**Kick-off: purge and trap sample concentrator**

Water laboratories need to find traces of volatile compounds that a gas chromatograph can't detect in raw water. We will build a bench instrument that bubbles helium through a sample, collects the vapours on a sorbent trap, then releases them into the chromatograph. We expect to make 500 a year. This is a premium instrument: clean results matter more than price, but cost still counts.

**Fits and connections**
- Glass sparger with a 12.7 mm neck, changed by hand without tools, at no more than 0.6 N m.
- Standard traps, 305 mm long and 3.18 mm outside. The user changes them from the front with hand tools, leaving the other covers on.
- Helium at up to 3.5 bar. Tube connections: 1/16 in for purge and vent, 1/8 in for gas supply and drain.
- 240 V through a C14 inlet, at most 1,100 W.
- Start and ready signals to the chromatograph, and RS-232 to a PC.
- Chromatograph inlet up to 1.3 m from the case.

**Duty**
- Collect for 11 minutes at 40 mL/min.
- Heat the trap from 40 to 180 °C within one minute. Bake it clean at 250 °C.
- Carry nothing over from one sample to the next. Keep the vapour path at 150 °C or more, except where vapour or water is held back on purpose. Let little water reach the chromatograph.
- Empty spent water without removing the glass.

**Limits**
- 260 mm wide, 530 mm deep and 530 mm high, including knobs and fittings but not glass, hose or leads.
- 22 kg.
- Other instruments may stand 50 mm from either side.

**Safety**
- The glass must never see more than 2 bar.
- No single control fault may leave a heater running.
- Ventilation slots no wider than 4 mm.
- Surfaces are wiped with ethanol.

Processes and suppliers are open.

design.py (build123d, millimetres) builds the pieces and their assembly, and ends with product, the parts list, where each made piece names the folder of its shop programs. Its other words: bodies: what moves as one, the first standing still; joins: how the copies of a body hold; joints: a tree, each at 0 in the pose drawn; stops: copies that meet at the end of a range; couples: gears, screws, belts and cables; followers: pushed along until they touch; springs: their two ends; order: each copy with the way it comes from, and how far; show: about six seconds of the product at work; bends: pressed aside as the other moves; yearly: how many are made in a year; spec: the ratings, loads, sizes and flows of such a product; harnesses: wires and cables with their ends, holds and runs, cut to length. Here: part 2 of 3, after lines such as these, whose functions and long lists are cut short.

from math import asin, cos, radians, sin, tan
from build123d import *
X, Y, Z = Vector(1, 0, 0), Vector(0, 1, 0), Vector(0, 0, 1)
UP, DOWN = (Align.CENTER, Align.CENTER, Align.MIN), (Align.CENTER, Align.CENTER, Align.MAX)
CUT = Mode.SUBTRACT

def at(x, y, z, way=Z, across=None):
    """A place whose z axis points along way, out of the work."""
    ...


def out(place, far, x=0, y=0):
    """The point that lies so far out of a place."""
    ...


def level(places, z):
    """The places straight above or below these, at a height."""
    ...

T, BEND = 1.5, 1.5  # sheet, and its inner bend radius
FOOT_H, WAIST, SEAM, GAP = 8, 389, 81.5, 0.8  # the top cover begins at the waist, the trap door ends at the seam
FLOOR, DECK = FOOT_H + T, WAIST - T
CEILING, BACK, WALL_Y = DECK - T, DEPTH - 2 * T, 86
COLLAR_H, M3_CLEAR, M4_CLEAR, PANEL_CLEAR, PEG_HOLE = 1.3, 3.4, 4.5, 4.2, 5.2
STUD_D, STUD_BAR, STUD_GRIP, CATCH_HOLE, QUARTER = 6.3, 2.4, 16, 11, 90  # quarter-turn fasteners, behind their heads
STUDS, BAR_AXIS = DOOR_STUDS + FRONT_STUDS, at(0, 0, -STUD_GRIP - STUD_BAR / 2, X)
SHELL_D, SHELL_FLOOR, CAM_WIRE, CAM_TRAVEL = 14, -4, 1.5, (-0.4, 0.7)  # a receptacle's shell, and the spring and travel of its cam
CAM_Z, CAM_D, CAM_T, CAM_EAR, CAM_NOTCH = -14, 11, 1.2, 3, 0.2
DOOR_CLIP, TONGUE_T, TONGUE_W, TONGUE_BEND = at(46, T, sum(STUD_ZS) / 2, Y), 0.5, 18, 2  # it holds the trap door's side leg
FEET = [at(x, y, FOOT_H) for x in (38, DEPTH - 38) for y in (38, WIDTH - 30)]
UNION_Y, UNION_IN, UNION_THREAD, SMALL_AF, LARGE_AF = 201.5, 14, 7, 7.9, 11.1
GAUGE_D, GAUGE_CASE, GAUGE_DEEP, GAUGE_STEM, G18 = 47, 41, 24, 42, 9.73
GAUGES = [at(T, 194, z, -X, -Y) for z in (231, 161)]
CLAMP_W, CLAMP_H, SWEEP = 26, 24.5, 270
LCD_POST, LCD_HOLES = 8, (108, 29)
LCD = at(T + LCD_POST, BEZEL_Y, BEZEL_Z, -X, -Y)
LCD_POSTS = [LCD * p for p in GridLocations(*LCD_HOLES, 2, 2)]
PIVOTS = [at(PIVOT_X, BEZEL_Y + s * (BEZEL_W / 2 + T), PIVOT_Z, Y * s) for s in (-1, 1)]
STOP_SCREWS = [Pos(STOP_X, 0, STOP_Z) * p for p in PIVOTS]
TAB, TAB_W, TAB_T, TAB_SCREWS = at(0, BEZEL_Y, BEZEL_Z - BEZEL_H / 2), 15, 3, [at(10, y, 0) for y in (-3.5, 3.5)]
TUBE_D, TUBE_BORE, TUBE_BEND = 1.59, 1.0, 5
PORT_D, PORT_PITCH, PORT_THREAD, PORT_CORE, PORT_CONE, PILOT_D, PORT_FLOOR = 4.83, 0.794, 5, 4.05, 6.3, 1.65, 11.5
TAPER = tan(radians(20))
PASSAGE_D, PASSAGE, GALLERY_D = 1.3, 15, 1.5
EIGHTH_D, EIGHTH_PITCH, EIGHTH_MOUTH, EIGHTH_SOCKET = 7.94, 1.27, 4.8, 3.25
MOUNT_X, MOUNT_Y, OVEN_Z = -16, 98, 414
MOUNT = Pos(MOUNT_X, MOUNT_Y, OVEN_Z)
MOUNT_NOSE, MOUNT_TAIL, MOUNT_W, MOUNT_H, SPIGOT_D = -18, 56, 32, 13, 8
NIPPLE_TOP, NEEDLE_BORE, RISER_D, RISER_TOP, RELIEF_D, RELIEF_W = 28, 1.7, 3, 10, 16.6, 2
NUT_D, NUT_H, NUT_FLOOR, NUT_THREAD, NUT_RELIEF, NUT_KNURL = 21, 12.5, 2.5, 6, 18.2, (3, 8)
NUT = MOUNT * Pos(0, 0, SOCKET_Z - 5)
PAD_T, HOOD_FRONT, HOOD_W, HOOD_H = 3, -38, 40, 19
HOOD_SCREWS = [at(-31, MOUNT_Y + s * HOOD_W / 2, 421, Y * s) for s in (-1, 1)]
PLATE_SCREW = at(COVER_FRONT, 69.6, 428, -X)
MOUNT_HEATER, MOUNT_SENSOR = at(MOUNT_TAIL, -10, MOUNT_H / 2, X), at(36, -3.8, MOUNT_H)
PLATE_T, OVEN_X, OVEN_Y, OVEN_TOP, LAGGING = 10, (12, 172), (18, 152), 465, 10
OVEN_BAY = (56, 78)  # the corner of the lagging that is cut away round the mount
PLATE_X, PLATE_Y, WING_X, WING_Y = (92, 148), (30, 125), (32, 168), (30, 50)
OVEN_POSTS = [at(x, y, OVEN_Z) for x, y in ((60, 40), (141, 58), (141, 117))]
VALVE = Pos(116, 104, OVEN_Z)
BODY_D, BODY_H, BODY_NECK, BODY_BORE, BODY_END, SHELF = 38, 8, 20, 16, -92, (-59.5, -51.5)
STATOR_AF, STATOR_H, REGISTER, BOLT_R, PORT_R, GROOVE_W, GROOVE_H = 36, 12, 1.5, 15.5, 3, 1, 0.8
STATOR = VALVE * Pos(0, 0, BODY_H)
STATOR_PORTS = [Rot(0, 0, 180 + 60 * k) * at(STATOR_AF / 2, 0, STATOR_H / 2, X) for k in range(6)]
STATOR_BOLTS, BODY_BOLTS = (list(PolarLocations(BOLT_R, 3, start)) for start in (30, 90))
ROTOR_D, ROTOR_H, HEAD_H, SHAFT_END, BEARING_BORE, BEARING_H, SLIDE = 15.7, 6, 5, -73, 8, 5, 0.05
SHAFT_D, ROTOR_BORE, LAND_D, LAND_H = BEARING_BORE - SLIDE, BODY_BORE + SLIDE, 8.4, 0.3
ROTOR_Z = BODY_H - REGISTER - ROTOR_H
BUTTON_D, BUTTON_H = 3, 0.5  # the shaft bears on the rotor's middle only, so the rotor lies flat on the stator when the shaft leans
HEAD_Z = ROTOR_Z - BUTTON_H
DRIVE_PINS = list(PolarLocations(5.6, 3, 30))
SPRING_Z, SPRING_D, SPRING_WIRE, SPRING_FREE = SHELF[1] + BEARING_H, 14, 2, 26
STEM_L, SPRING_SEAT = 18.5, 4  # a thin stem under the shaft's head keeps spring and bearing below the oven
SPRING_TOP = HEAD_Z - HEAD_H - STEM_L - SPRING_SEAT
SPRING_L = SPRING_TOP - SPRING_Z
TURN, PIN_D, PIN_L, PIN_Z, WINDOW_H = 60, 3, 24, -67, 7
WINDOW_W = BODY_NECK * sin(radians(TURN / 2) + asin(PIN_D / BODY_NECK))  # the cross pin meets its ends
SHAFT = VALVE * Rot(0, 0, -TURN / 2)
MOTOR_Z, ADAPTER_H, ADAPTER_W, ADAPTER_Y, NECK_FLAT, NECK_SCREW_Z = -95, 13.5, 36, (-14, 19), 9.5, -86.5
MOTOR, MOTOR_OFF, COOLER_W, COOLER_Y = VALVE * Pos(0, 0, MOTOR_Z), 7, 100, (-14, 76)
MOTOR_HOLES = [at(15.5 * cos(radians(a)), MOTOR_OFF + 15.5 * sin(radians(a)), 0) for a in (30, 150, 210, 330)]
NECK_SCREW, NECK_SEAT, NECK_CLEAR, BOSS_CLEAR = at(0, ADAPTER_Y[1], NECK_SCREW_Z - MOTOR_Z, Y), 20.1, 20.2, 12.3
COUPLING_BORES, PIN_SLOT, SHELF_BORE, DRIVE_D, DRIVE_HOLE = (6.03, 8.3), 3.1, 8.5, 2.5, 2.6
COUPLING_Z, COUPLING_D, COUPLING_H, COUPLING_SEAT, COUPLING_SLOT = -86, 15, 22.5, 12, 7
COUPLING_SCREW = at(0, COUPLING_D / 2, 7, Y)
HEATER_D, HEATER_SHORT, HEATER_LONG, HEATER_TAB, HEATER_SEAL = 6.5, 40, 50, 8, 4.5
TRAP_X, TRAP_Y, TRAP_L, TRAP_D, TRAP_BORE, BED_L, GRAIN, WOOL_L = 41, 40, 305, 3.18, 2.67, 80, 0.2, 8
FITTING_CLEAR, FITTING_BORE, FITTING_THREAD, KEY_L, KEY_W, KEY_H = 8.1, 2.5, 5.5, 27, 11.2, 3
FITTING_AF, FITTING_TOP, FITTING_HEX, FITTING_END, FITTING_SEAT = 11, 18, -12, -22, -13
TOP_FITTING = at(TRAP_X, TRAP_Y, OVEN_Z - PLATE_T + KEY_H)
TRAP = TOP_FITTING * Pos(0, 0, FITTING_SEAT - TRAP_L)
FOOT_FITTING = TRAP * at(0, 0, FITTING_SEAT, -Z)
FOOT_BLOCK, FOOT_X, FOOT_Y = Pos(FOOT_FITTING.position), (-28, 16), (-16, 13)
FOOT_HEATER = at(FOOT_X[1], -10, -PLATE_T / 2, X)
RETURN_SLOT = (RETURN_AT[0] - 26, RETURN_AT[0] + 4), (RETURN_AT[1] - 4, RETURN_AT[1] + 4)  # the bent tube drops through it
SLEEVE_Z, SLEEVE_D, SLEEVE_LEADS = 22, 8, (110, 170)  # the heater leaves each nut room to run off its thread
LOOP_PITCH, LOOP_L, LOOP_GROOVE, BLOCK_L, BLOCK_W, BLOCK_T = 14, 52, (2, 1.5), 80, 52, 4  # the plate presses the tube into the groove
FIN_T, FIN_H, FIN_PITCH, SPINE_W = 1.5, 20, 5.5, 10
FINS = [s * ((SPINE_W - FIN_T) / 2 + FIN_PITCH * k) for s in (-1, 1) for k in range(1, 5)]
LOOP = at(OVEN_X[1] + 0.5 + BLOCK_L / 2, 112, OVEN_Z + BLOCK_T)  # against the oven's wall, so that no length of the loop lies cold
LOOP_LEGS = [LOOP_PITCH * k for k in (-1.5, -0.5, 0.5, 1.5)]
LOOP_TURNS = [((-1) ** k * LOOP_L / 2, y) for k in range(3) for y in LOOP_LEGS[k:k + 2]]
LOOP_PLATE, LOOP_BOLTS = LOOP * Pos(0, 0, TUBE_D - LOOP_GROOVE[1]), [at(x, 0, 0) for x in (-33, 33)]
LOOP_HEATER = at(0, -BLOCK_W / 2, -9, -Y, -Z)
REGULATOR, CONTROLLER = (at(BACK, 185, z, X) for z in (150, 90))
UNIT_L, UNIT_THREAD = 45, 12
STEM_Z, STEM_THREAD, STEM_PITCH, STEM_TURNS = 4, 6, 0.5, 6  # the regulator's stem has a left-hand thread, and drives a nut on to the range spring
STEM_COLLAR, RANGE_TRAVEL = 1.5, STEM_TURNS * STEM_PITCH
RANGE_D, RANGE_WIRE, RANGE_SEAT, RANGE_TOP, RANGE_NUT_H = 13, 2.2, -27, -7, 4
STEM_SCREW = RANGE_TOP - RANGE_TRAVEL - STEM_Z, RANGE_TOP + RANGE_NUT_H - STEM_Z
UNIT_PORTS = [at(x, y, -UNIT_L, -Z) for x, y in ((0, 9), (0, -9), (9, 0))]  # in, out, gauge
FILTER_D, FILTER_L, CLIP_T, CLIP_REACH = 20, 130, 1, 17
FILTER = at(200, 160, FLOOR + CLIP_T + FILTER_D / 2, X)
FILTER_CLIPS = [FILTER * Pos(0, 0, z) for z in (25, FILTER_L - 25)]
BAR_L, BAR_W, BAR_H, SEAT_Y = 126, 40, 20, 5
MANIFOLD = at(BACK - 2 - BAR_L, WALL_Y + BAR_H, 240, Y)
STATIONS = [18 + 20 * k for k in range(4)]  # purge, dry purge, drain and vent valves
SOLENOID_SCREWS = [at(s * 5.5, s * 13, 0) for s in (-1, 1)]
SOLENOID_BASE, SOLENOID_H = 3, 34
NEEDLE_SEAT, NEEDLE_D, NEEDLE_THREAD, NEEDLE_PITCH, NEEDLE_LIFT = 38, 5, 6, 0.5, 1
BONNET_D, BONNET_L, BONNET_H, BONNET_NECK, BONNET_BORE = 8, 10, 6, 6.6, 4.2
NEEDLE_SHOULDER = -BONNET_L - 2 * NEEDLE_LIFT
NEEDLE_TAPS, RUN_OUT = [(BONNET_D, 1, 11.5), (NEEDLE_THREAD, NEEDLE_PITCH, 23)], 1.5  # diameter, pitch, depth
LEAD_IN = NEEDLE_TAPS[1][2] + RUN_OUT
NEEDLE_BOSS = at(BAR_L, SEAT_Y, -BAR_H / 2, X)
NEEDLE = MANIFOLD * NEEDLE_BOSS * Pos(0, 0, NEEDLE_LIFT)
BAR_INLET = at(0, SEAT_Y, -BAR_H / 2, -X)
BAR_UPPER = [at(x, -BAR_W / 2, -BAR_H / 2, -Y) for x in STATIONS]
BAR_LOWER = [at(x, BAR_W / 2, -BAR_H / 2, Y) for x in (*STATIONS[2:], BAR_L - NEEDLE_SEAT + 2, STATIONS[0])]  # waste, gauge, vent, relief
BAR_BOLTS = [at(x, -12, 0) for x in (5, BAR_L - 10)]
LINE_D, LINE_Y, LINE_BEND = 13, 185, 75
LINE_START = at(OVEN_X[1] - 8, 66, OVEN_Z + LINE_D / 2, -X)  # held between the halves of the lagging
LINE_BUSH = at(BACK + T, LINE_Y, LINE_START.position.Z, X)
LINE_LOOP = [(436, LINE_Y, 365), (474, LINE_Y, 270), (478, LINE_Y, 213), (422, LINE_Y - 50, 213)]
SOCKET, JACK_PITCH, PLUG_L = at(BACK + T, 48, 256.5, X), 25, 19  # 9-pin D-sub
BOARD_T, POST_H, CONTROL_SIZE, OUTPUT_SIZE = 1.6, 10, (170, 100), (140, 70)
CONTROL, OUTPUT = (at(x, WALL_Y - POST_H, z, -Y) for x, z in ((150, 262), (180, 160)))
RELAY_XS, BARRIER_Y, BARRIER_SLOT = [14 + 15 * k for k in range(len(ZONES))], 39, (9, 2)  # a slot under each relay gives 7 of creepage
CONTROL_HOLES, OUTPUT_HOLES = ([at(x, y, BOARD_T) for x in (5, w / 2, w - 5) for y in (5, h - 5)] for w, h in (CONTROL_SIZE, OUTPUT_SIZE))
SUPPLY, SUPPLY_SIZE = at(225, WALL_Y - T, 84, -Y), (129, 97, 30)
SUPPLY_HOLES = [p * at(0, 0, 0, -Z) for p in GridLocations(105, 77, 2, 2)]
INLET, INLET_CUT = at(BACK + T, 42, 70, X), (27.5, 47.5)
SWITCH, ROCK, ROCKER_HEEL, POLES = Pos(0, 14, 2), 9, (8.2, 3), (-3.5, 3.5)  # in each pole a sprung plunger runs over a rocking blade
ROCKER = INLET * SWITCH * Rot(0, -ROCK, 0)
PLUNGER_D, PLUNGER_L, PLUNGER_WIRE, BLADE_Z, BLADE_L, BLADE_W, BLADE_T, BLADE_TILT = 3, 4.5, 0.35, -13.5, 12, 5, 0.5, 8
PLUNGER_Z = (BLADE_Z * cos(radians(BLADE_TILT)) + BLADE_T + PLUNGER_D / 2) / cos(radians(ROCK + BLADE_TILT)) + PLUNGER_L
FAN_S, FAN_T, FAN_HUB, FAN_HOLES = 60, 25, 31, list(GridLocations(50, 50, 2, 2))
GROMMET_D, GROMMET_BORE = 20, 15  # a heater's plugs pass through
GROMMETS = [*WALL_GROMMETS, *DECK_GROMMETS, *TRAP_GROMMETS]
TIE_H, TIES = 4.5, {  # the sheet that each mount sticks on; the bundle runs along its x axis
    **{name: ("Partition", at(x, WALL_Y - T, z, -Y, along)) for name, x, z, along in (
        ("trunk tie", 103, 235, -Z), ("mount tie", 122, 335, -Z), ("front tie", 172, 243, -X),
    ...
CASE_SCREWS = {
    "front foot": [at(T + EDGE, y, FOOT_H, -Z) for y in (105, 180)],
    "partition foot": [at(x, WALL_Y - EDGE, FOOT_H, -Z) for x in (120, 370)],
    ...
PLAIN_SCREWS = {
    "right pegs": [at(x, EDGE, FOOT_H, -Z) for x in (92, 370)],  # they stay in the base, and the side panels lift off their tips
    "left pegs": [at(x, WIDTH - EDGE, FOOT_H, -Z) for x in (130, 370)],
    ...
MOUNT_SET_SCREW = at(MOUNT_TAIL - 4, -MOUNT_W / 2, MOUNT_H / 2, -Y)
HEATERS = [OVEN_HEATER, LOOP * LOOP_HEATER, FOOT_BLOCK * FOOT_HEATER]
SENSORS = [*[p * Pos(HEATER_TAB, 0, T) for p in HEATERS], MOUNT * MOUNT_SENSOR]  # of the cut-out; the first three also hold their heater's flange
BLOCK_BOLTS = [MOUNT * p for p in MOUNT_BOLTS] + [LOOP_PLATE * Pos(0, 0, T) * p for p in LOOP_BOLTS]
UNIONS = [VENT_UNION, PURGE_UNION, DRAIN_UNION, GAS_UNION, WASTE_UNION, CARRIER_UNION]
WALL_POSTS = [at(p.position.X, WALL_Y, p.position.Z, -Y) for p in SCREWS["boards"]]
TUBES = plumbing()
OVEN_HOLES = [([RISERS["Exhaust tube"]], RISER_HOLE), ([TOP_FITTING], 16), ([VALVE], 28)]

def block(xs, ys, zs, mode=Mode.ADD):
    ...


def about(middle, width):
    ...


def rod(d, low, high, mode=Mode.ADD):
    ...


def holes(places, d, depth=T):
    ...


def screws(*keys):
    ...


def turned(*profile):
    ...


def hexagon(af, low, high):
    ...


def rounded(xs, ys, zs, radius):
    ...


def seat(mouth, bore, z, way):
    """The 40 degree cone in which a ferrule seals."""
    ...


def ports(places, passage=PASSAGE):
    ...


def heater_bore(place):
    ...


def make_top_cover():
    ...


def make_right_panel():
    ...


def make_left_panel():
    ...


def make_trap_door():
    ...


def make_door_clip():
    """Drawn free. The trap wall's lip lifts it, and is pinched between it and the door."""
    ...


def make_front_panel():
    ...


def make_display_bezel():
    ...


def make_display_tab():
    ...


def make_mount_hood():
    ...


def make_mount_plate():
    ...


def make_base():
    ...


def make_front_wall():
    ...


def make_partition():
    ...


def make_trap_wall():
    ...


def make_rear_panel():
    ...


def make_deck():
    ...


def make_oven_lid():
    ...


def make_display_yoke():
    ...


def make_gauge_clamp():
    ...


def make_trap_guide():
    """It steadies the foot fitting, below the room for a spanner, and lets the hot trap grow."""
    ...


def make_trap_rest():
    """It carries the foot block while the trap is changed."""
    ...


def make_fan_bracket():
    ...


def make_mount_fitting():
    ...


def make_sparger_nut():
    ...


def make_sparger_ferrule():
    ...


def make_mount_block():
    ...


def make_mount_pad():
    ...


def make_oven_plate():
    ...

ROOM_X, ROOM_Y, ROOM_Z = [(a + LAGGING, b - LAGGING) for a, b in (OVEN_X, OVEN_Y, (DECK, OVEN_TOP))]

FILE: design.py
OVEN_ROOMS = {"valve room": ((OVEN_BAY[0] + LAGGING, ROOM_X[1]), ROOM_Y, ROOM_Z),
              "room of the trap's head": ((ROOM_X[0], PLATE_X[0]), (ROOM_Y[0], OVEN_BAY[1] - LAGGING), ROOM_Z),
              "bay of the mount": ((0, OVEN_BAY[0]), (OVEN_BAY[1], OVEN_Y[1] + LAGGING), (DECK - 0.3, ROOM_Z[1]))}
ROOM_R, TRAY_HOLES = 9, [*OVEN_HOLES, (OVEN_POSTS, 8)]
FRONT_LAGGING, REAR_LAGGING = about(OVEN_BAY[0] + LAGGING / 2, 2 * LAGGING), (PLATE_X[1], OVEN_X[1] + 8)
TRAY_NOTCH = REAR_LAGGING, (WING_Y[0] - 1, WING_Y[1] + 1), (OVEN_Z, OVEN_Z - PLATE_T - 1)
ROOF_NOTCHES = [(wall, about(point.Y, wide), (OVEN_Z, point.Z + wide / 2)) for wall, point, wide in (
    (FRONT_LAGGING, TUBES["Sample tube"][2][0], 6), (REAR_LAGGING, TUBES["Carrier tube"][2][0], 6),
    *[(REAR_LAGGING, out(LOOP, -1, 0, y), 6) for y in LOOP_LEGS[::3]], (REAR_LAGGING, LINE_START.position, LINE_D))]


def make_lower_insulation():
    with BuildPart() as lagging:
        block(OVEN_X, OVEN_Y, (DECK, OVEN_Z))
        add([rounded(*room, ROOM_R) for room in OVEN_ROOMS.values()], mode=CUT)
        add(rounded(*RETURN_SLOT, (DECK, ROOM_Z[0]), 3.9), mode=CUT)
        block(*TRAY_NOTCH, CUT)
        for places, d in TRAY_HOLES:
            holes(level(places, ROOM_Z[0]), d, LAGGING)
    return lagging.part


def make_upper_insulation():
    with BuildPart() as lagging:
        block(OVEN_X, OVEN_Y, (OVEN_Z, OVEN_TOP))
        add([rounded(*room, ROOM_R) for room in OVEN_ROOMS.values()], mode=CUT)
        for notch in ROOF_NOTCHES:
            block(*notch, CUT)
    return lagging.part


# Six-port valve
def make_valve_stator():
    with BuildPart() as stator:
        add(Rot(0, 0, 30) * hexagon(STATOR_AF, 0, STATOR_H))
        rod(BODY_BORE, LAND_H - REGISTER, 0)
        rod(LAND_D, -REGISTER, 0)
        ports(STATOR_PORTS)
        holes([p * at(0, 0, -REGISTER, -Z) for p in PolarLocations(PORT_R, 6)], GROOVE_W, REGISTER + STATOR_H / 2)
        holes([p * Pos(0, 0, STATOR_H) for p in STATOR_BOLTS], M3_CLEAR, STATOR_H)
    return stator.part


def make_valve_rotor():
    with BuildPart() as rotor:
        rod(ROTOR_D, 0, ROTOR_H)
        with BuildSketch(Plane.XY.offset(ROTOR_H)):
            with PolarLocations(PORT_R * cos(radians(TURN / 2)), 3, 90):
                SlotCenterToCenter(PORT_R, GROOVE_W, rotation=90)
        extrude(amount=-GROOVE_H, mode=CUT)
        holes([p * Pos(0, 0, ROTOR_H) for p in DRIVE_PINS], DRIVE_HOLE, ROTOR_H)
    return rotor.part


def make_valve_body():
    with BuildPart() as body:
        rod(BODY_D, 0, BODY_H)
        rod(BODY_NECK, BODY_END, 0)
        chamfer(body.edges().sort_by(Axis.Z)[0], 0.5)
        rod(ROTOR_BORE, SHELF[1], BODY_H, CUT)
        rod(BODY_BORE, BODY_END, SHELF[0], CUT)
        rod(SHELF_BORE, *SHELF, CUT)
        add(at(0, 0, PIN_Z, X) * rounded(about(0, WINDOW_W), about(0, WINDOW_H), about(0, BODY_D), 2.5), mode=CUT)
        block(about(0, BODY_NECK), (NECK_FLAT, BODY_D), about(NECK_SCREW_Z, 6), CUT)
        holes([p * Pos(0, 0, BODY_H) for p in STATOR_BOLTS + BODY_BOLTS], 3, BODY_H)
    return body.part


SHAFT_SIDE = [(SHAFT_D - 1, SHAFT_END), (SHAFT_D, SHAFT_END + 0.5), (SHAFT_D, SPRING_TOP), (BODY_BORE - 0.4, SPRING_TOP), (BODY_BORE - 0.4, HEAD_Z)]
BUTTON_SIDE = [(BUTTON_D, HEAD_Z), (BUTTON_D, ROTOR_Z)]
PIN_HOLE, TIGHT = at(SHAFT_D / 2, 0, PIN_Z, X), 0.02
SHAFT_PINS = [Rot(0, 0, TURN / 2) * p * Pos(0, 0, HEAD_Z) for p in DRIVE_PINS]


def make_valve_shaft():
    with BuildPart() as shaft:
        add(turned((0, SHAFT_END), *SHAFT_SIDE, *BUTTON_SIDE, (0, ROTOR_Z)))
        add(Pos(0, 0, SPRING_TOP + SPRING_SEAT) * ring(SHAFT_D, BODY_BORE, STEM_L), mode=CUT)
        holes(SHAFT_PINS, DRIVE_D - TIGHT, HEAD_H)
        holes([PIN_HOLE], PIN_D - TIGHT, SHAFT_D)
    return shaft.part


def ring(bore, d, high):
    with BuildPart() as part:
        rod(d, 0, high)
        rod(bore, 0, high, CUT)
    return part.part


def make_valve_spring():
    return ring(SPRING_D - 2 * SPRING_WIRE, SPRING_D, SPRING_L)


def make_valve_coupling():
    with BuildPart() as coupling:
        add(ring(COUPLING_BORES[0], COUPLING_D, COUPLING_H))
        rod(COUPLING_BORES[1], COUPLING_SEAT, COUPLING_H, CUT)
        block(about(0, COUPLING_D), about(0, PIN_SLOT), (COUPLING_H - COUPLING_SLOT, COUPLING_H), CUT)
        holes([COUPLING_SCREW], 3, COUPLING_D / 2)
    return coupling.part


def make_motor_adapter():
    with BuildPart() as adapter:
        block(about(0, ADAPTER_W), ADAPTER_Y, (T, ADAPTER_H))
        rod(NECK_SEAT, BODY_END - MOTOR_Z, ADAPTER_H, CUT)
        rod(BOSS_CLEAR, 0, ADAPTER_H, CUT)
        holes([p * Pos(0, 0, ADAPTER_H) for p in MOTOR_HOLES], M3_CLEAR, ADAPTER_H)
        holes([NECK_SCREW], 4, ADAPTER_Y[1])
    return adapter.part


def make_cooling_plate():
    """It sheds the heat that comes down the valve's neck, ahead of the motor."""
    with BuildPart() as plate:
        add(rounded(about(0, COOLER_W), COOLER_Y, (0, T), 5))
        rod(BOSS_CLEAR, 0, T, CUT)
        holes(level(MOTOR_HOLES, T), M3_CLEAR)
    return plate.part


# Trap and moisture loop
FITTING_UPPER = [(6.8, FITTING_TOP), (8, FITTING_TOP - 0.6), (8, 0)]
FITTING_LOWER = [(EIGHTH_D - 1.6, FITTING_END), (EIGHTH_D, FITTING_END + 0.8), (EIGHTH_D, FITTING_HEX)]


def make_trap_fitting():
    with BuildPart() as fitting:
        add(turned((0, FITTING_TOP), *FITTING_UPPER, *FITTING_LOWER[::-1], (0, FITTING_END)))
        add(hexagon(FITTING_AF, FITTING_HEX, 0))
        ports([at(0, 0, FITTING_TOP)])
        rod(EIGHTH_SOCKET, FITTING_END, FITTING_SEAT, CUT)
        rod(FITTING_BORE, FITTING_END, FITTING_TOP - PASSAGE + 0.5, CUT)
        add(seat(EIGHTH_MOUTH, EIGHTH_SOCKET, FITTING_END, 1), mode=CUT)
    return fitting.part


def make_trap_tube():
    return ring(TRAP_BORE, TRAP_D, TRAP_L)


def make_foot_block():
    with BuildPart() as foot:
        block(FOOT_X, FOOT_Y, (-PLATE_T, 0))
        rod(FITTING_CLEAR, -PLATE_T, 0, CUT)
        heater_bore(FOOT_HEATER)
    return foot.part


def moisture_section():
    with BuildSketch(Plane.XZ) as section:
        Rectangle(BLOCK_L, BLOCK_T, align=(Align.CENTER, Align.MAX))
        with Locations((0, -BLOCK_T - FIN_H / 2)):
            Rectangle(SPINE_W, FIN_H)
            with Locations(*[(x, 0) for x in FINS]):
                Rectangle(FIN_T, FIN_H)
    return section.sketch


def groove_line():
    with BuildLine() as line:
        start = -BLOCK_L / 2 - 3
        FilletPolyline((start, LOOP_LEGS[0]), *LOOP_TURNS, (start, LOOP_LEGS[-1]), radius=TUBE_BEND)
    return line.wire()


def make_moisture_block():
    section, groove = moisture_section(), Face(groove_line().offset_2d(LOOP_GROOVE[0] / 2))
    with BuildPart() as finned:
        extrude(section, BLOCK_W / 2, both=True)
        extrude(groove, LOOP_GROOVE[1], dir=-Z, mode=CUT)
        holes(LOOP_BOLTS, M4_CLEAR, BLOCK_T)
        heater_bore(LOOP_HEATER)
    return finned.part


def make_moisture_plate():
    with BuildPart() as plate:
        add(rounded(about(0, BLOCK_L), about(0, BLOCK_W), (0, T), 2))
        holes(level(LOOP_BOLTS, T), M4_CLEAR)
    return plate.part


def make_tube(name):
    with BuildPart() as tube:
        with BuildLine() as path:
            FilletPolyline(*TUBES[name][2], radius=TUBE_BEND)
        with BuildSketch(Plane(TUBES[name][0]).offset(-PORT_FLOOR)):
            Circle(TUBE_D / 2)
            Circle(TUBE_BORE / 2, mode=CUT)
        sweep(path=path.line)
    return tube.part


# Gas manifold and back-pressure needle
def make_manifold():
    with BuildPart() as bar:
        block((0, BAR_L), about(0, BAR_W), (-BAR_H, 0))
        ports([BAR_INLET, *BAR_UPPER, *BAR_LOWER])
        holes([BAR_INLET], GALLERY_D, STATIONS[1] + 1)
        for d, pitch, depth in NEEDLE_TAPS:
            holes([NEEDLE_BOSS], d, depth)
            holes([NEEDLE_BOSS], d - pitch, depth + RUN_OUT)
        for d, depth in ((NEEDLE_D, NEEDLE_SEAT - 1), (NEEDLE_D - 0.2, NEEDLE_SEAT), (GALLERY_D, BAR_L - STATIONS[3] + 1)):
            holes([NEEDLE_BOSS], d, depth)
        add(NEEDLE_BOSS * seat(NEEDLE_THREAD - NEEDLE_PITCH, NEEDLE_D, -LEAD_IN, -1), mode=CUT)  # leads the O-ring in
        holes([at(x, y, 0) for x in STATIONS for y in (-SEAT_Y, SEAT_Y)], GALLERY_D, BAR_H / 2 + 0.5)
        holes([Pos(x, 0) * p for x in STATIONS for p in SOLENOID_SCREWS], 3, 6)
        holes(BAR_BOLTS, M3_CLEAR, BAR_H)
    return bar.part


# The point tapers 1 in 20. The knob is set down on the bonnet with the point just seated, so that a hand can't force it
NEEDLE_POINT = [(GALLERY_D - 0.15, -NEEDLE_SEAT - 3), (GALLERY_D + 0.1, -NEEDLE_SEAT + 2), (NEEDLE_D - 0.1, -NEEDLE_SEAT + 4.4),
                (NEEDLE_D - 0.1, NEEDLE_SHOULDER - 10), (NEEDLE_THREAD, NEEDLE_SHOULDER - 9.4), (NEEDLE_THREAD, NEEDLE_SHOULDER)]
NEEDLE_STEM, GLAND_Z, GLAND_D, GLAND_W = [(3.4, 15), (4, 14.7), (4, NEEDLE_SHOULDER)], 8 - NEEDLE_SEAT, 3.4, 1.4
BONNET_SIDE = [(BONNET_D - 1.2, -BONNET_L), (BONNET_D, 0.6 - BONNET_L), (BONNET_D, 0)]
KNOB_SCREW, KNOB_FLAT = at(6.5, 0, 11, X), 1.5
KNOBS = [NEEDLE, REGULATOR * Pos(0, 0, STEM_Z), CONTROLLER * Pos(0, 0, STEM_Z)]


def knob_flat():
    block((KNOB_FLAT, 2), (-2, 2), about(KNOB_SCREW.position.Z, 4), CUT)


def make_needle():
    with BuildPart() as needle:
        add(turned((0, NEEDLE_POINT[0][1]), *NEEDLE_POINT, *NEEDLE_STEM[::-1], (0, NEEDLE_STEM[0][1])))
        add(Pos(0, 0, GLAND_Z - GLAND_W / 2) * ring(GLAND_D, NEEDLE_D, GLAND_W), mode=CUT)
        knob_flat()
    return needle.part


def make_bonnet():
    with BuildPart() as bonnet:
        add([turned((0, -BONNET_L), *BONNET_SIDE, (0, 0)), hexagon(FITTING_AF, 0, BONNET_H)])
        add(Pos(0, 0, -RELIEF_W) * ring(BONNET_NECK, BONNET_D, RELIEF_W), mode=CUT)
        rod(BONNET_BORE, -BONNET_L, BONNET_H, CUT)
    return bonnet.part


def make_board(size, screw_holes):
    with BuildPart() as board:
        block((0, size[0]), (0, size[1]), (0, BOARD_T))
        holes(screw_holes, 3.2, BOARD_T)
    return board.part


def make_output_board():
    with BuildPart() as board:
        add(make_board(OUTPUT_SIZE, OUTPUT_HOLES))
        with BuildSketch(), Locations(*[(x, BARRIER_Y) for x in RELAY_XS]):
            SlotOverall(*BARRIER_SLOT)
        extrude(amount=BOARD_T, mode=CUT)
    return board.part


# Bought fittings and gas units
def make_port_nut():
    with BuildPart() as nut:
        rod(PORT_D, 1 - PORT_THREAD, 2)
        add(hexagon(6.35, 2, 6))
        rod(PORT_CORE - 2 * TAPER, -PORT_CONE - 1, 0)
        add(seat(PORT_CORE - 2 * TAPER, 1.9, -PORT_CONE - 1, -1))
        rod(TUBE_D, -PORT_FLOOR, 6, CUT)
    return nut.part


def make_relief_valve():
    with BuildPart() as valve:
        add([make_port_nut(), hexagon(LARGE_AF, 6, 26)])
        holes([at(0, 0, 26)], 3, 8)
    return valve.part


def make_trap_nut():
    with BuildPart() as nut:
        add(hexagon(LARGE_AF, -6, 6))
        rod(EIGHTH_D, -2, 6, CUT)
        add(seat(EIGHTH_MOUTH + 4 * TAPER, 3.5, -2, 1))
        rod(TRAP_D, -6, 6, CUT)
    return nut.part


def make_union(af, head, thread, long, socket):
    with BuildPart() as union:
        add(hexagon(af, 0, head))
        add(turned((0, 0), (af + 2, 0), (af + 2, head - 0.8), (af - 0.6, head), (0, head)), mode=Mode.INTERSECT)
        rod(thread, head, head + long)
        chamfer(union.edges().sort_by(Axis.Z)[-1], 0.5)
        rod(UNION_THREAD, -UNION_IN, 0)
        ports([at(0, 0, -UNION_IN, -Z)], UNION_IN + head)
        rod(socket, head, head + long, CUT)
        add(seat(socket * 1.5, socket, head + long, -1), mode=CUT)
    return union.part


def make_gauge():
    with BuildPart() as gauge:
        rod(GAUGE_D, 0, 5)
        fillet(gauge.edges().sort_by(Axis.Z)[-1], 1.5)
        rod(GAUGE_CASE, -GAUGE_DEEP, 0)
        rod(G18, -GAUGE_STEM, 0)
        rod(GAUGE_D - 10, 1, 5, CUT)
        rod(1.5, 1, 2.8)
        ports([at(0, 0, -GAUGE_STEM, -Z)])
    return gauge.part


def make_gauge_dial():
    with BuildPart() as dial:
        rod(GAUGE_D - 10.2, 1, 1.5)
        rod(2, 1, 1.5, CUT)
        for radius, count, size in ((16, 31, (1.6, 0.3)), (15.3, 7, (3, 0.7))):
            with PolarLocations(radius, count, -45, SWEEP, endpoint=True):
                Box(*size, 4, mode=CUT)
    return dial.part


def make_gauge_pointer():
    with BuildPart() as pointer:
        with BuildSketch(Plane.XY.offset(1.8)):
            Circle(2.5)
            Polygon((-8, -1.6), (15, -0.2), (15, 0.2), (-8, 1.6), align=None, rotation=225)
        extrude(amount=1)
        rod(1.56, 1, 3, CUT)
    return pointer.part


def make_disc(d, high):
    with BuildPart() as disc:
        rod(d, 0, high)
    return disc.part


def make_gas_unit(port_count):
    with BuildPart() as unit:
        rod(32, -UNIT_L, 0)
        rod(UNIT_THREAD, 0, 9)
        rod(4.05, -6, 9, CUT)
        rod(20, PASSAGE - UNIT_L - 1, PASSAGE - UNIT_L + 2, CUT)
        ports(UNIT_PORTS[:port_count])
    return unit.part


def make_unit_stem():
    with BuildPart() as stem:
        rod(4, -10, NEEDLE_STEM[0][1])
        knob_flat()
    return stem.part


def make_regulator():
    with BuildPart() as unit:
        add(make_gas_unit(3))
        add(hexagon(RANGE_D + 0.3, RANGE_TOP - RANGE_TRAVEL, RANGE_TOP + RANGE_NUT_H + STEM_COLLAR), mode=CUT)  # guides and stops the nut
        rod(RANGE_D + 0.4, RANGE_SEAT, RANGE_TOP, CUT)
        holes([at(0, 0, RANGE_SEAT / 2, Y)], 1, UNIT_L)  # vent
    return unit.part


def make_regulator_stem():
    with BuildPart() as stem:
        add(make_unit_stem())
        rod(STEM_THREAD, *STEM_SCREW)
        rod(10, STEM_SCREW[1], STEM_SCREW[1] + STEM_COLLAR)  # takes the spring's thrust
    return stem.part


def make_knob():
    with BuildPart() as knob:
        rod(19, BONNET_H, BONNET_H + 19)
        fillet(knob.edges().sort_by(Axis.Z)[-1], 3)
        rod(4.05, BONNET_H, NEEDLE_STEM[0][1] + 1, CUT)
        holes([KNOB_SCREW * Pos(0, 0, 3)], 3, 9)
    return knob.part


def make_filter():
    with BuildPart() as can:
        rod(FILTER_D, 0, FILTER_L)
        rod(FILTER_D - 3, PASSAGE - 1, FILTER_L - PASSAGE + 1, CUT)
        ports([at(0, 0, 0, -Z), at(0, 0, FILTER_L)])
    return can.part


def make_filter_clip():
    with BuildPart() as clip:
        rod(FILTER_D + 2 * CLIP_T, -6, 6)
        block((0, CLIP_REACH + 5), about(-FILTER_D / 2, 2 * CLIP_T), (-6, 6))
        rod(FILTER_D, -6, 6, CUT)
        holes([at(CLIP_REACH, 0, 0, Y)], M3_CLEAR, FILTER_D)
    return clip.part


def make_solenoid():
    with BuildPart() as valve:
        add(rounded((-9, 9), (-17, 17), (0, SOLENOID_BASE), 2))
        rod(18, 0, SOLENOID_H)
        rod(12, 4, 6, CUT)
        holes([at(0, y, 0, -Z) for y in (-SEAT_Y, SEAT_Y)], GALLERY_D, 5)
        holes([p * Pos(0, 0, SOLENOID_BASE) for p in SOLENOID_SCREWS], M3_CLEAR, SOLENOID_BASE)
    return valve.part


def make_transfer_line():
    with BuildPart() as line:
        with BuildLine() as path:
            FilletPolyline(LINE_START.position, out(LINE_START, -108), out(LINE_BUSH, -70), out(LINE_BUSH, 26), *LINE_LOOP, radius=[LINE_BEND] * 2 + [20] * 4)
        with BuildSketch(Plane(LINE_START)):
            Circle(LINE_D / 2)
            with PolarLocations(LINE_D / 2 + 0.3, 12, 15):  # ribs of the braid
                Circle(0.7, mode=CUT)
            Circle(TUBE_BORE / 2, mode=CUT)
        sweep(path=path.line)
        ports([LINE_START])
    return line.part


def make_line_gland():
    with BuildPart() as gland:
        rod(20, -7, 24)
        add([hexagon(24, 0, 5.8), hexagon(24, 10, 20)])
        rod(LINE_D - 0.4, -7, 24, CUT)
    return gland.part


# Bought electrics
def make_cartridge(long, tab=True):
    with BuildPart() as heater:
        rod(HEATER_D - 0.04, -long, HEATER_SEAL)
        if tab:
            add(rounded((-4, HEATER_TAB + 4), (-4, 4), (0, T), 3))
            holes([at(HEATER_TAB, 0, T)], M3_CLEAR)
    return heater.part


def make_limit_sensor():
    with BuildPart() as sensor:
        add(hexagon(5.5, 0, 4))
        rod(3, -6, 5)
    return sensor.part


def make_trap_heater():
    with BuildPart() as heater:
        rod(SLEEVE_D, SLEEVE_Z, TRAP_L - SLEEVE_Z)
        for z in SLEEVE_LEADS:
            block((0, 7), (-3, 3), about(z, 12))
        rod(TRAP_D, 0, TRAP_L, CUT)
    return heater.part


def make_motor():
    with BuildPart() as motor:
        with Locations((0, MOTOR_OFF)):
            rod(37, -26.5, 0)
            rod(34.5, -57.3, 0)
        rod(12, 0, 6)
        rod(6.06, -6, 6, CUT)
        holes(MOTOR_HOLES, 3, 3.5)
    return motor.part


def make_motor_shaft():
    with BuildPart() as shaft:
        rod(6, -6, 21)
        block((-3, 3), (2.5, 3), (9, 21), CUT)
    return shaft.part

def make_fan():
    with BuildPart() as frame:
        add(rounded(about(0, FAN_S), about(0, FAN_S), (0, FAN_T), 3))
        rod(FAN_S - 3, 0, FAN_T, CUT)
        rod(FAN_HUB, 0, 3)
        rod(3, 0, 14)
        Box(FAN_S, 3, 3, align=UP)
        Box(3, FAN_S, 3, align=UP)
        holes([p * Pos(0, 0, FAN_T) for p in FAN_HOLES], 4.3, FAN_T)
    return frame.part


def make_fan_rotor():
    with BuildPart() as rotor:
        rod(FAN_HUB, 3.4, FAN_T - 1)
        with Locations((0, 0, 14)), PolarLocations(20, 7):
            Box(15, 0.8, 20, rotation=(-35, 0, 0))
        rod(3.06, 3, 14, CUT)
    return rotor.part


def make_power_supply():
    long, wide, high = SUPPLY_SIZE
    with BuildPart() as supply:
        Box(long, wide, high, align=UP)
        block((long / 2 - 17, long / 2), about(0, wide), (17, high), CUT)  # the terminal row
        holes(SUPPLY_HOLES, 3, 3.5)
    return supply.part


def make_inlet():
    (heel, deep), contact = ROCKER_HEEL, BLADE_L / 2 - 1
    with BuildPart() as inlet:
        add(rounded(about(0, 31), about(0, 51.5), (0, 3), 2))
        Box(INLET_CUT[0] - 0.3, INLET_CUT[1] - 0.3, 24, align=DOWN)
        block(about(0, INLET_CUT[0] + 1), (-4, 4), (-T - 2, -T))  # snaps
        block(about(0, 24.6), about(-13.5, 16.6), (-13.5, 3), CUT)
        with Locations(SWITCH):
            block(about(0, 19.2), about(0, 13), (-heel * sin(radians(ROCK)) - deep * cos(radians(ROCK)), 1), CUT)  # the rocker lands on this floor
            for y in POLES:  # a blade's cell, the edge that it rocks on, and its rest and contact
                block(about(0, BLADE_L + 0.4), about(y, BLADE_W + 0.4), (BLADE_Z - 2, 0), CUT)
                with BuildSketch(Plane(SWITCH * at(0, y, BLADE_Z, -Y))):
                    Polygon((-1, -2), (1, -2), (0, 0), align=None)
                extrude(amount=BLADE_W / 2, both=True)
                for x in (-contact, contact - 1):
                    block((x, x + 1), about(y, BLADE_W), (BLADE_Z - 2, BLADE_Z - contact * tan(radians(BLADE_TILT))))
        for x, y in ((-7, -15.5), (7, -15.5), (0, -11.5)):  # C14 pins
            block(about(x, 2), about(y, 4), (-14, 1.5))
        for x, y in ((-6, 14), (6, 14), (0, -11.5)):  # switched live and neutral, earth
            block(about(x, 0.8), about(y, 4.8), (-32, -24))
    return inlet.part


def make_rocker():
    heel, deep = ROCKER_HEEL
    with BuildPart() as rocker:
        with BuildSketch(Plane.XZ):
            Polygon((-heel, -deep), (heel, -deep), (8.8, 3.2), (0, 1.8), (-8.8, 3.2), align=None)
        extrude(amount=6.45, both=True)
        with Locations(*[(0, y) for y in POLES]):
            rod(BLADE_W, BLADE_Z + 3, 0)
            rod(PLUNGER_D + 0.1, BLADE_Z, 0, CUT)
    return rocker.part


def make_plunger():
    with BuildPart() as plunger:
        rod(PLUNGER_D, -PLUNGER_L, 0)
        with Locations((0, 0, -PLUNGER_L)):
            Sphere(PLUNGER_D / 2)
    return plunger.part


def make_contact_blade():
    with BuildPart() as blade:
        Box(BLADE_L, BLADE_W, BLADE_T, align=UP)
    return blade.part


def make_display():
    with BuildPart() as lcd:
        Box(116, 37, BOARD_T, align=DOWN)
        Box(96, 27, LCD_POST - 0.3, align=UP)
        block((-20, 20), (-9, 9), (-8, 0))
        holes(GridLocations(*LCD_HOLES, 2, 2), M3_CLEAR, BOARD_T)
    return lcd.part


def make_socket():
    with BuildPart() as socket:
        block(about(0, 31), about(0, 12.5), (-T - 3, -T))
        block(about(0, 16.3), about(0, 7.9), (-8, 4.5))
        holes([at(x, 0, 0) for x in about(0, JACK_PITCH)], 3, 8)
    return socket.part


def make_jack_post():
    with BuildPart() as post:
        add(hexagon(5, 0, 5))
        rod(3, -5, 0)
        rod(3, 1, 5, CUT)
    return post.part


def make_plug():
    with BuildPart() as plug:
        with BuildSketch(Plane.XY.offset(5)):
            RectangleRounded(20, 17, 3)
        extrude(amount=PLUG_L - 5, taper=5)
        fillet(plug.edges().group_by(Axis.Z)[-1], 1.5)
        block(about(0, 33), about(0, 13), (5, 8))
        block(about(0, 17.9), about(0, 9.4), (-1, 5))
        block(about(0, 16.9), about(0, 8.4), (-1, 5), CUT)
        holes([at(x, 0, PLUG_L) for x in about(0, JACK_PITCH)], 3.2, PLUG_L)
    return plug.part


def make_thumbscrew():
    with BuildPart() as screw:
        add(turned((0, -6), (3, -6), (3, 0), (4, 0), (4, 10), (2.5, 11), (5, 12.5), (5, 18), (0, 18)))
        block(about(0, 5), about(0, 0.9), (17, 18), CUT)
    return screw.part


def make_tie_mount():
    with BuildPart() as mount:
        add(rounded(about(0, 19), about(0, 19), (0, 1.5), 2))
        Box(8, 6, TIE_H, align=UP)
        block(about(0, 4), about(0, 6), (1.5, 3.2), CUT)
    return mount.part


def make_grommet():
    rim = GROMMET_D + 4
    return turned((GROMMET_BORE, 2), (rim, 2), (rim, 0), (GROMMET_D, 0), (GROMMET_D, -T), (rim, -T), (rim, -T - 2), (GROMMET_BORE, -T - 2))


# Fasteners
def make_pan_screw(d, long, head, high):
    with BuildPart() as screw:
        rod(head, 0, high)
        fillet(screw.edges().sort_by(Axis.Z)[-1], 1.2)
        rod(d, -long, 0)
        with Locations((0, 0, high)):
            Box(d, 0.7, d, mode=CUT)
            Box(0.7, d, d, mode=CUT)
    return screw.part


def make_case_screw():
    with BuildPart() as screw:
        add(make_pan_screw(3, 6, 5.6, 2.4))
        rod(7, 0, 0.6)
    return screw.part


def make_cap_screw(d, long):
    with BuildPart() as screw:
        rod(1.5 * d + 1, 0, d)
        rod(d, -long, 0)
        add(hexagon(d / 2 + 1, d / 2, d), mode=CUT)
    return screw.part


def make_set_screw(d, long):
    with BuildPart() as screw:
        rod(d, -long, 0)
        add(hexagon(d / 2, -d / 2, 0), mode=CUT)
    return screw.part


def make_stud():
    with BuildPart() as stud:
        rod(9.5, 0, 2.6)
        fillet(stud.edges().sort_by(Axis.Z)[-1], 2)
        block((-5, 5), about(0, 1.3), (1.2, 3), CUT)
        rod(STUD_D, CAM_Z + 1, 0)
        rod(STUD_BAR - 0.1, BAR_AXIS.position.Z, 0)
        with Locations(BAR_AXIS):
            Cylinder(STUD_BAR / 2, STUD_D - 0.5)
    return stud.part


def make_receptacle():
    ledge = CAM_Z - CAM_T + CAM_TRAVEL[0]
    with BuildPart() as shell:
        rod(CATCH_HOLE + 0.1, -2 * T, -T - 0.1)
        rod(SHELL_D, ledge - 1.5, -2 * T)
        for d, low, high in ((9.6, -2 * T, 0), (STUD_D + 0.8, SHELL_FLOOR, 0), (CAM_D + 0.3, ledge - 1.5, SHELL_FLOOR)):
            rod(d, low, high, CUT)
        block(about(0, SHELL_D + 1), about(0, CAM_EAR + 0.1), (ledge, CAM_Z + CAM_TRAVEL[1]), CUT)  # windows for the cam's ears
    return shell.part


def make_stud_cam():
    """The stud's bar passes the slot, climbs two ramps, and drops into a notch against two stops."""
    back, crest, half = CAM_Z - CAM_T, -STUD_GRIP - CAM_NOTCH, STUD_BAR / 2
    with BuildPart() as cam:
        rod(CAM_D, back, CAM_Z)
        block(about(0, SHELL_D - 0.5), about(0, CAM_EAR), (back, CAM_Z))
        for side in (0, 180):
            for angle, z in ((-30, crest), (20, crest), (60, back)):
                with BuildSketch(Plane.XZ.rotated((0, 0, side + angle))):
                    Polygon((2.3, CAM_Z), (2.3, z), (4, z), (4, CAM_Z), align=None)
            loft(ruled=True)
        with Locations(BAR_AXIS):
            Cylinder(half, CAM_D, mode=CUT)
        block(about(0, STUD_BAR + 0.2), about(0, STUD_D + 0.2), (-STUD_GRIP - STUD_BAR, 0), CUT)
        for s in (-1, 1):
            block((s * (half + 0.03), s * 4), (-s * half, -s * 3), (-STUD_GRIP - 2, back))
    return cam.part


def make_nut(d, af, high, flange=0):
    with BuildPart() as nut:
        add(hexagon(af, 0, high))
        if flange:
            rod(flange, 0, 0.8)
        rod(d, 0, high, CUT)
    return nut.part


if __name__ == "__main__":
    pan, short_pan, port_nut, stud = make_pan_screw(3, 6, 5.6, 2.4), make_pan_screw(3, 5, 5.6, 2.4), make_port_nut(), make_stud()
    case_screw = make_case_screw()
    assembly = Compound(children=[
        Location() * make_base(),  # Base-1
        Location() * make_front_wall(),  # Front wall-1
        Location() * make_partition(),  # Partition-1
        Location() * make_trap_wall(),  # Trap wall-1
        Location() * make_rear_panel(),  # Rear panel-1
        Location() * make_deck(),  # Deck-1
        Location() * make_top_cover(),  # Top cover-1
        Location() * make_right_panel(),  # Right panel-1
        Location() * make_left_panel(),  # Left panel-1
        Location() * make_front_panel(),  # Front panel-1
        Location() * make_trap_door(),  # Trap door-1
        DOOR_CLIP * make_door_clip(),  # Door clip-1
        *[p * stud for p in STUDS],  # Quarter-turn stud
        *[p * Pos(0, 0, -T - 0.8) * ring(STUD_D, 9, 0.5) for p in STUDS],  # Stud retainer
        *[p * make_receptacle() for p in STUDS],  # Receptacle
        *[p * make_stud_cam() for p in STUDS],  # Receptacle cam
        *[p * Pos(0, 0, CAM_Z) * ring(CAM_D - 2 * CAM_WIRE, CAM_D, SHELL_FLOOR - CAM_Z) for p in STUDS],  # Receptacle spring
        *[p * case_screw for p in screws(*CASE_SCREWS)],  # Case screw
        *[p * pan for p in screws(*PLAIN_SCREWS)],  # Screw
        *[p * turned((0, 0), (20, 0), (16.8, -FOOT_H), (0, -FOOT_H)) for p in FEET],  # Foot
        *[p * ring(3, 4.2, POST_H) for p in WALL_POSTS],  # Standoff
        *[p * make_grommet() for p in GROMMETS],  # Grommet
        *[p * make_tie_mount() for _, p in TIES.values()],  # Tie mount
        Location() * make_display_yoke(),  # Display yoke-1
        Location() * make_display_bezel(),  # Display bezel-1
        *[p * ring(3, 6, LCD_POST) for p in LCD_POSTS],  # Weld bush
        LCD * make_display(),  # Display-1
        TAB * make_display_tab(),  # Display tab-1
        *[TAB * p * Pos(0, 0, T) * short_pan for p in TAB_SCREWS],  # Short screw
        *[p * Pos(0, 0, COLLAR_H) * short_pan for p in STOP_SCREWS],  # Short screw
        *[p * at(0, 0, -2 * T, -Z) * make_cap_screw(3, 8) for p in PIVOTS],  # Pivot screw
        *[p * ring(3.2, 7, 0.5) for p in PIVOTS],  # Wave washer
        *[p * Pos(0, 0, 0.5) * make_nut(3, 5.5, 4) for p in PIVOTS],  # Pivot nut
        MOUNT * make_mount_block(),  # Mount block-1
        MOUNT * make_mount_fitting(),  # Mount fitting-1
        NUT * make_sparger_nut(),  # Sparger nut-1
        NUT * Pos(0, 0, NUT_FLOOR) * make_sparger_ferrule(),  # Sparger ferrule-1
        *[MOUNT * Pos(0, 0, z) * make_mount_pad() for z in (-PAD_T, MOUNT_H)],  # Mount pad
        Location() * make_mount_hood(),  # Mount hood-1
        Location() * make_mount_plate(),  # Mount plate-1
        PLATE_SCREW * make_pan_screw(4, 8, 11, 5),  # Plate screw-1
        PLATE_SCREW * Pos(0, 0, -T - 12) * ring(4, 7.1, 12),  # Lid standoff-1
        *[p * make_set_screw(3, 4) for p in (*HOOD_SCREWS, MOUNT * MOUNT_SET_SCREW * Pos(0, 0, 1.23))],  # Set screw
        MOUNT * MOUNT_HEATER * make_cartridge(HEATER_LONG, False),  # Mount heater-1
        *[p * make_cartridge(HEATER_SHORT) for p in HEATERS],  # Cartridge heater
        *[p * make_limit_sensor() for p in SENSORS],  # Limit sensor
        Location() * make_oven_plate(),  # Oven plate-1
        Location() * make_lower_insulation(),  # Lower insulation-1
        Location() * make_upper_insulation(),  # Upper insulation-1
        Location() * make_oven_lid(),  # Oven lid-1
        *[p * ring(4, 7.1, 18) for p in level(OVEN_POSTS, CEILING)],  # Oven standoff
        *[p * ring(4, 7.1, 28) for p in level(BLOCK_BOLTS, CEILING)],  # Block standoff
        *[p * make_cap_screw(4, 20) for p in OVEN_POSTS + BLOCK_BOLTS],  # Oven screw
        VALVE * make_valve_body(),  # Valve body-1
        STATOR * make_valve_stator(),  # Valve stator-1
        VALVE * Pos(0, 0, ROTOR_Z) * make_valve_rotor(),  # Valve rotor-1
        SHAFT * make_valve_shaft(),  # Valve shaft-1
        VALVE * Pos(0, 0, SPRING_Z) * make_valve_spring(),  # Valve spring-1
        VALVE * Pos(0, 0, SHELF[1]) * ring(BEARING_BORE + 0.2, BODY_BORE, 1.5),  # Thrust bearing seat-1
        VALVE * Pos(0, 0, SHELF[1] + 1.5) * ring(BEARING_BORE, BODY_BORE - 0.2, BEARING_H - 1.5),  # Thrust bearing race-1
        *[SHAFT * p * Pos(0, 0, -HEAD_H) * make_disc(DRIVE_D, 8) for p in SHAFT_PINS],  # Drive pin
        SHAFT * at(-PIN_L / 2, 0, PIN_Z, X) * make_disc(PIN_D, PIN_L),  # Stop pin-1
        SHAFT * Pos(0, 0, COUPLING_Z) * make_valve_coupling(),  # Valve coupling-1
        *[p * make_set_screw(3, 5) for p in (SHAFT * Pos(0, 0, COUPLING_Z) * COUPLING_SCREW, *[p * KNOB_SCREW for p in KNOBS])],  # Hub screw
        MOTOR * make_motor_adapter(),  # Motor adapter-1
        MOTOR * make_cooling_plate(),  # Cooling plate-1
        VALVE * at(0, NECK_FLAT + 8, NECK_SCREW_Z, Y) * make_set_screw(4, 8),  # Neck screw-1
        MOTOR * make_motor(),  # Gear motor-1
        SHAFT * Pos(0, 0, MOTOR_Z) * make_motor_shaft(),  # Motor shaft-1
        *[STATOR * p * Pos(0, 0, STATOR_H) * make_cap_screw(3, 16) for p in STATOR_BOLTS],  # Valve screw
        *[VALVE * p * at(0, 0, -PLATE_T, -Z) * make_cap_screw(3, 16) for p in BODY_BOLTS],  # Valve screw
        *[MOTOR * p * Pos(0, 0, ADAPTER_H) * make_cap_screw(3, 16) for p in MOTOR_HOLES],  # Motor screw
        TRAP * make_trap_tube(),  # Trap tube-1
        *[TRAP * Pos(0, 0, TRAP_L / 2 + k * BED_L) * make_disc(TRAP_BORE - GRAIN, BED_L) for k in (-1.5, -0.5, 0.5)],  # Sorbent bed
        *[TRAP * Pos(0, 0, z - WOOL_L / 2) * make_disc(TRAP_BORE, WOOL_L) for z in about(TRAP_L / 2, 3 * BED_L + WOOL_L)],  # Wool plug
        TRAP * make_trap_heater(),  # Trap heater-1
        *[p * make_trap_fitting() for p in (TOP_FITTING, FOOT_FITTING)],  # Trap fitting
        *[p * Pos(0, 0, FITTING_END) * make_trap_nut() for p in (TOP_FITTING, FOOT_FITTING)],  # Trap nut
        *[p * Pos(0, 0, PLATE_T) * make_nut(8, 13, 4) for p in (TOP_FITTING * Pos(0, 0, -KEY_H), FOOT_FITTING)],  # Fitting nut
        FOOT_BLOCK * make_foot_block(),  # Foot block-1
        Location() * make_trap_guide(),  # Trap guide-1
        Location() * make_trap_rest(),  # Trap rest-1
        LOOP * make_moisture_block(),  # Moisture block-1
        LOOP_PLATE * make_moisture_plate(),  # Moisture plate-1
        Location() * make_fan_bracket(),  # Fan bracket-1
        MANIFOLD * make_manifold(),  # Manifold-1
        *[MANIFOLD * p * make_cap_screw(3, 25) for p in BAR_BOLTS],  # Manifold screw
        *[MANIFOLD * Pos(x, 0) * make_solenoid() for x in STATIONS],  # Solenoid valve
        MANIFOLD * BAR_LOWER[-1] * make_relief_valve(),  # Relief valve-1
        NEEDLE * make_needle(),  # Needle-1
        NEEDLE * Pos(0, 0, GLAND_Z) * Torus(GLAND_D / 2 + 0.5, 0.5),  # Needle O-ring-1
        MANIFOLD * NEEDLE_BOSS * make_bonnet(),  # Bonnet-1
        *[p * make_knob() for p in KNOBS],  # Knob
        REGULATOR * make_regulator(),  # Regulator-1
        KNOBS[1] * make_regulator_stem(),  # Regulator stem-1
        REGULATOR * Pos(0, 0, RANGE_TOP) * make_nut(STEM_THREAD, RANGE_D, RANGE_NUT_H),  # Regulator nut-1
        REGULATOR * Pos(0, 0, RANGE_SEAT) * ring(RANGE_D - 2 * RANGE_WIRE, RANGE_D, RANGE_TOP - RANGE_SEAT),  # Regulator spring-1
        CONTROLLER * make_gas_unit(2),  # Flow controller-1
        KNOBS[2] * make_unit_stem(),  # Flow stem-1
        *[p * Pos(0, 0, T) * make_nut(UNIT_THREAD, 15, 3) for p in (REGULATOR, CONTROLLER)],  # Unit nut
        FILTER * make_filter(),  # Hydrocarbon filter-1
        *[p * make_filter_clip() for p in FILTER_CLIPS],  # Filter clip
        *[p * make_union(SMALL_AF, 2.5, PORT_D, 7, PILOT_D) for p in UNIONS[:2]],  # Small union
        *[p * make_union(LARGE_AF, 4, EIGHTH_D, 10, EIGHTH_SOCKET) for p in UNIONS[2:]],  # Large union
        *[p * at(0, 0, -T, -Z) * make_nut(UNION_THREAD, 10, 2.5) for p in UNIONS],  # Union nut
        *[p * make_gauge() for p in GAUGES],  # Gauge
        *[p * make_gauge_dial() for p in GAUGES],  # Gauge dial
        *[p * make_gauge_pointer() for p in GAUGES],  # Gauge pointer
        *[p * Pos(0, 0, 3.5) * make_disc(GAUGE_D - 10, 1) for p in GAUGES],  # Gauge window
        *[p * make_gauge_clamp() for p in GAUGES],  # Gauge clamp
        *[p * at(0, 0, -T - CLAMP_H, -Z) * make_nut(G18, 14, 4) for p in GAUGES],  # Gauge nut
        Location() * make_tube("Supply tube"),  # Supply tube-1
        Location() * make_tube("Filter tube"),  # Filter tube-1
        Location() * make_tube("Regulator tube"),  # Regulator tube-1
        Location() * make_tube("System gauge tube"),  # System gauge tube-1
        Location() * make_tube("Feed tube"),  # Feed tube-1
        Location() * make_tube("Purge tube"),  # Purge tube-1
        Location() * make_tube("Dry purge tube"),  # Dry purge tube-1
        Location() * make_tube("Sample tube"),  # Sample tube-1
        Location() * make_tube("Moisture loop"),  # Moisture loop-1
        Location() * make_tube("Return tube"),  # Return tube-1
        Location() * make_tube("Exhaust tube"),  # Exhaust tube-1
        Location() * make_tube("Trap gauge tube"),  # Trap gauge tube-1
        Location() * make_tube("Vent tube"),  # Vent tube-1
        Location() * make_tube("Carrier tube"),  # Carrier tube-1
        Location() * make_tube("Transfer tube"),  # Transfer tube-1
        Location() * make_tube("Drain tube"),  # Drain tube-1
        Location() * make_tube("Waste tube"),  # Waste tube-1
        *[p * port_nut for tube in TUBES.values() for p in tube[:2]],  # Port nut
        Location() * make_transfer_line(),  # Transfer line-1
        LINE_BUSH * at(0, 0, -T, -Z) * make_line_gland(),  # Line gland-1
        LINE_BUSH * make_nut(20, 24, 3),  # Gland nut-1
        CONTROL * make_board(CONTROL_SIZE, CONTROL_HOLES),  # Controller board-1
        OUTPUT * make_output_board(),  # Output board-1
        SUPPLY * make_power_supply(),  # Power supply-1
        *[SUPPLY * p * Pos(0, 0, T) * ring(3.2, 7, 0.5) for p in SUPPLY_HOLES],  # Washer
        *[SUPPLY * p * Pos(0, 0, T + 0.5) * make_pan_screw(3, 4, 5.6, 2.4) for p in SUPPLY_HOLES],  # Supply screw
        INLET * make_inlet(),  # Mains inlet-1
        ROCKER * make_rocker(),  # Rocker-1
        *[ROCKER * Pos(0, y, PLUNGER_Z) * make_plunger() for y in POLES],  # Rocker plunger
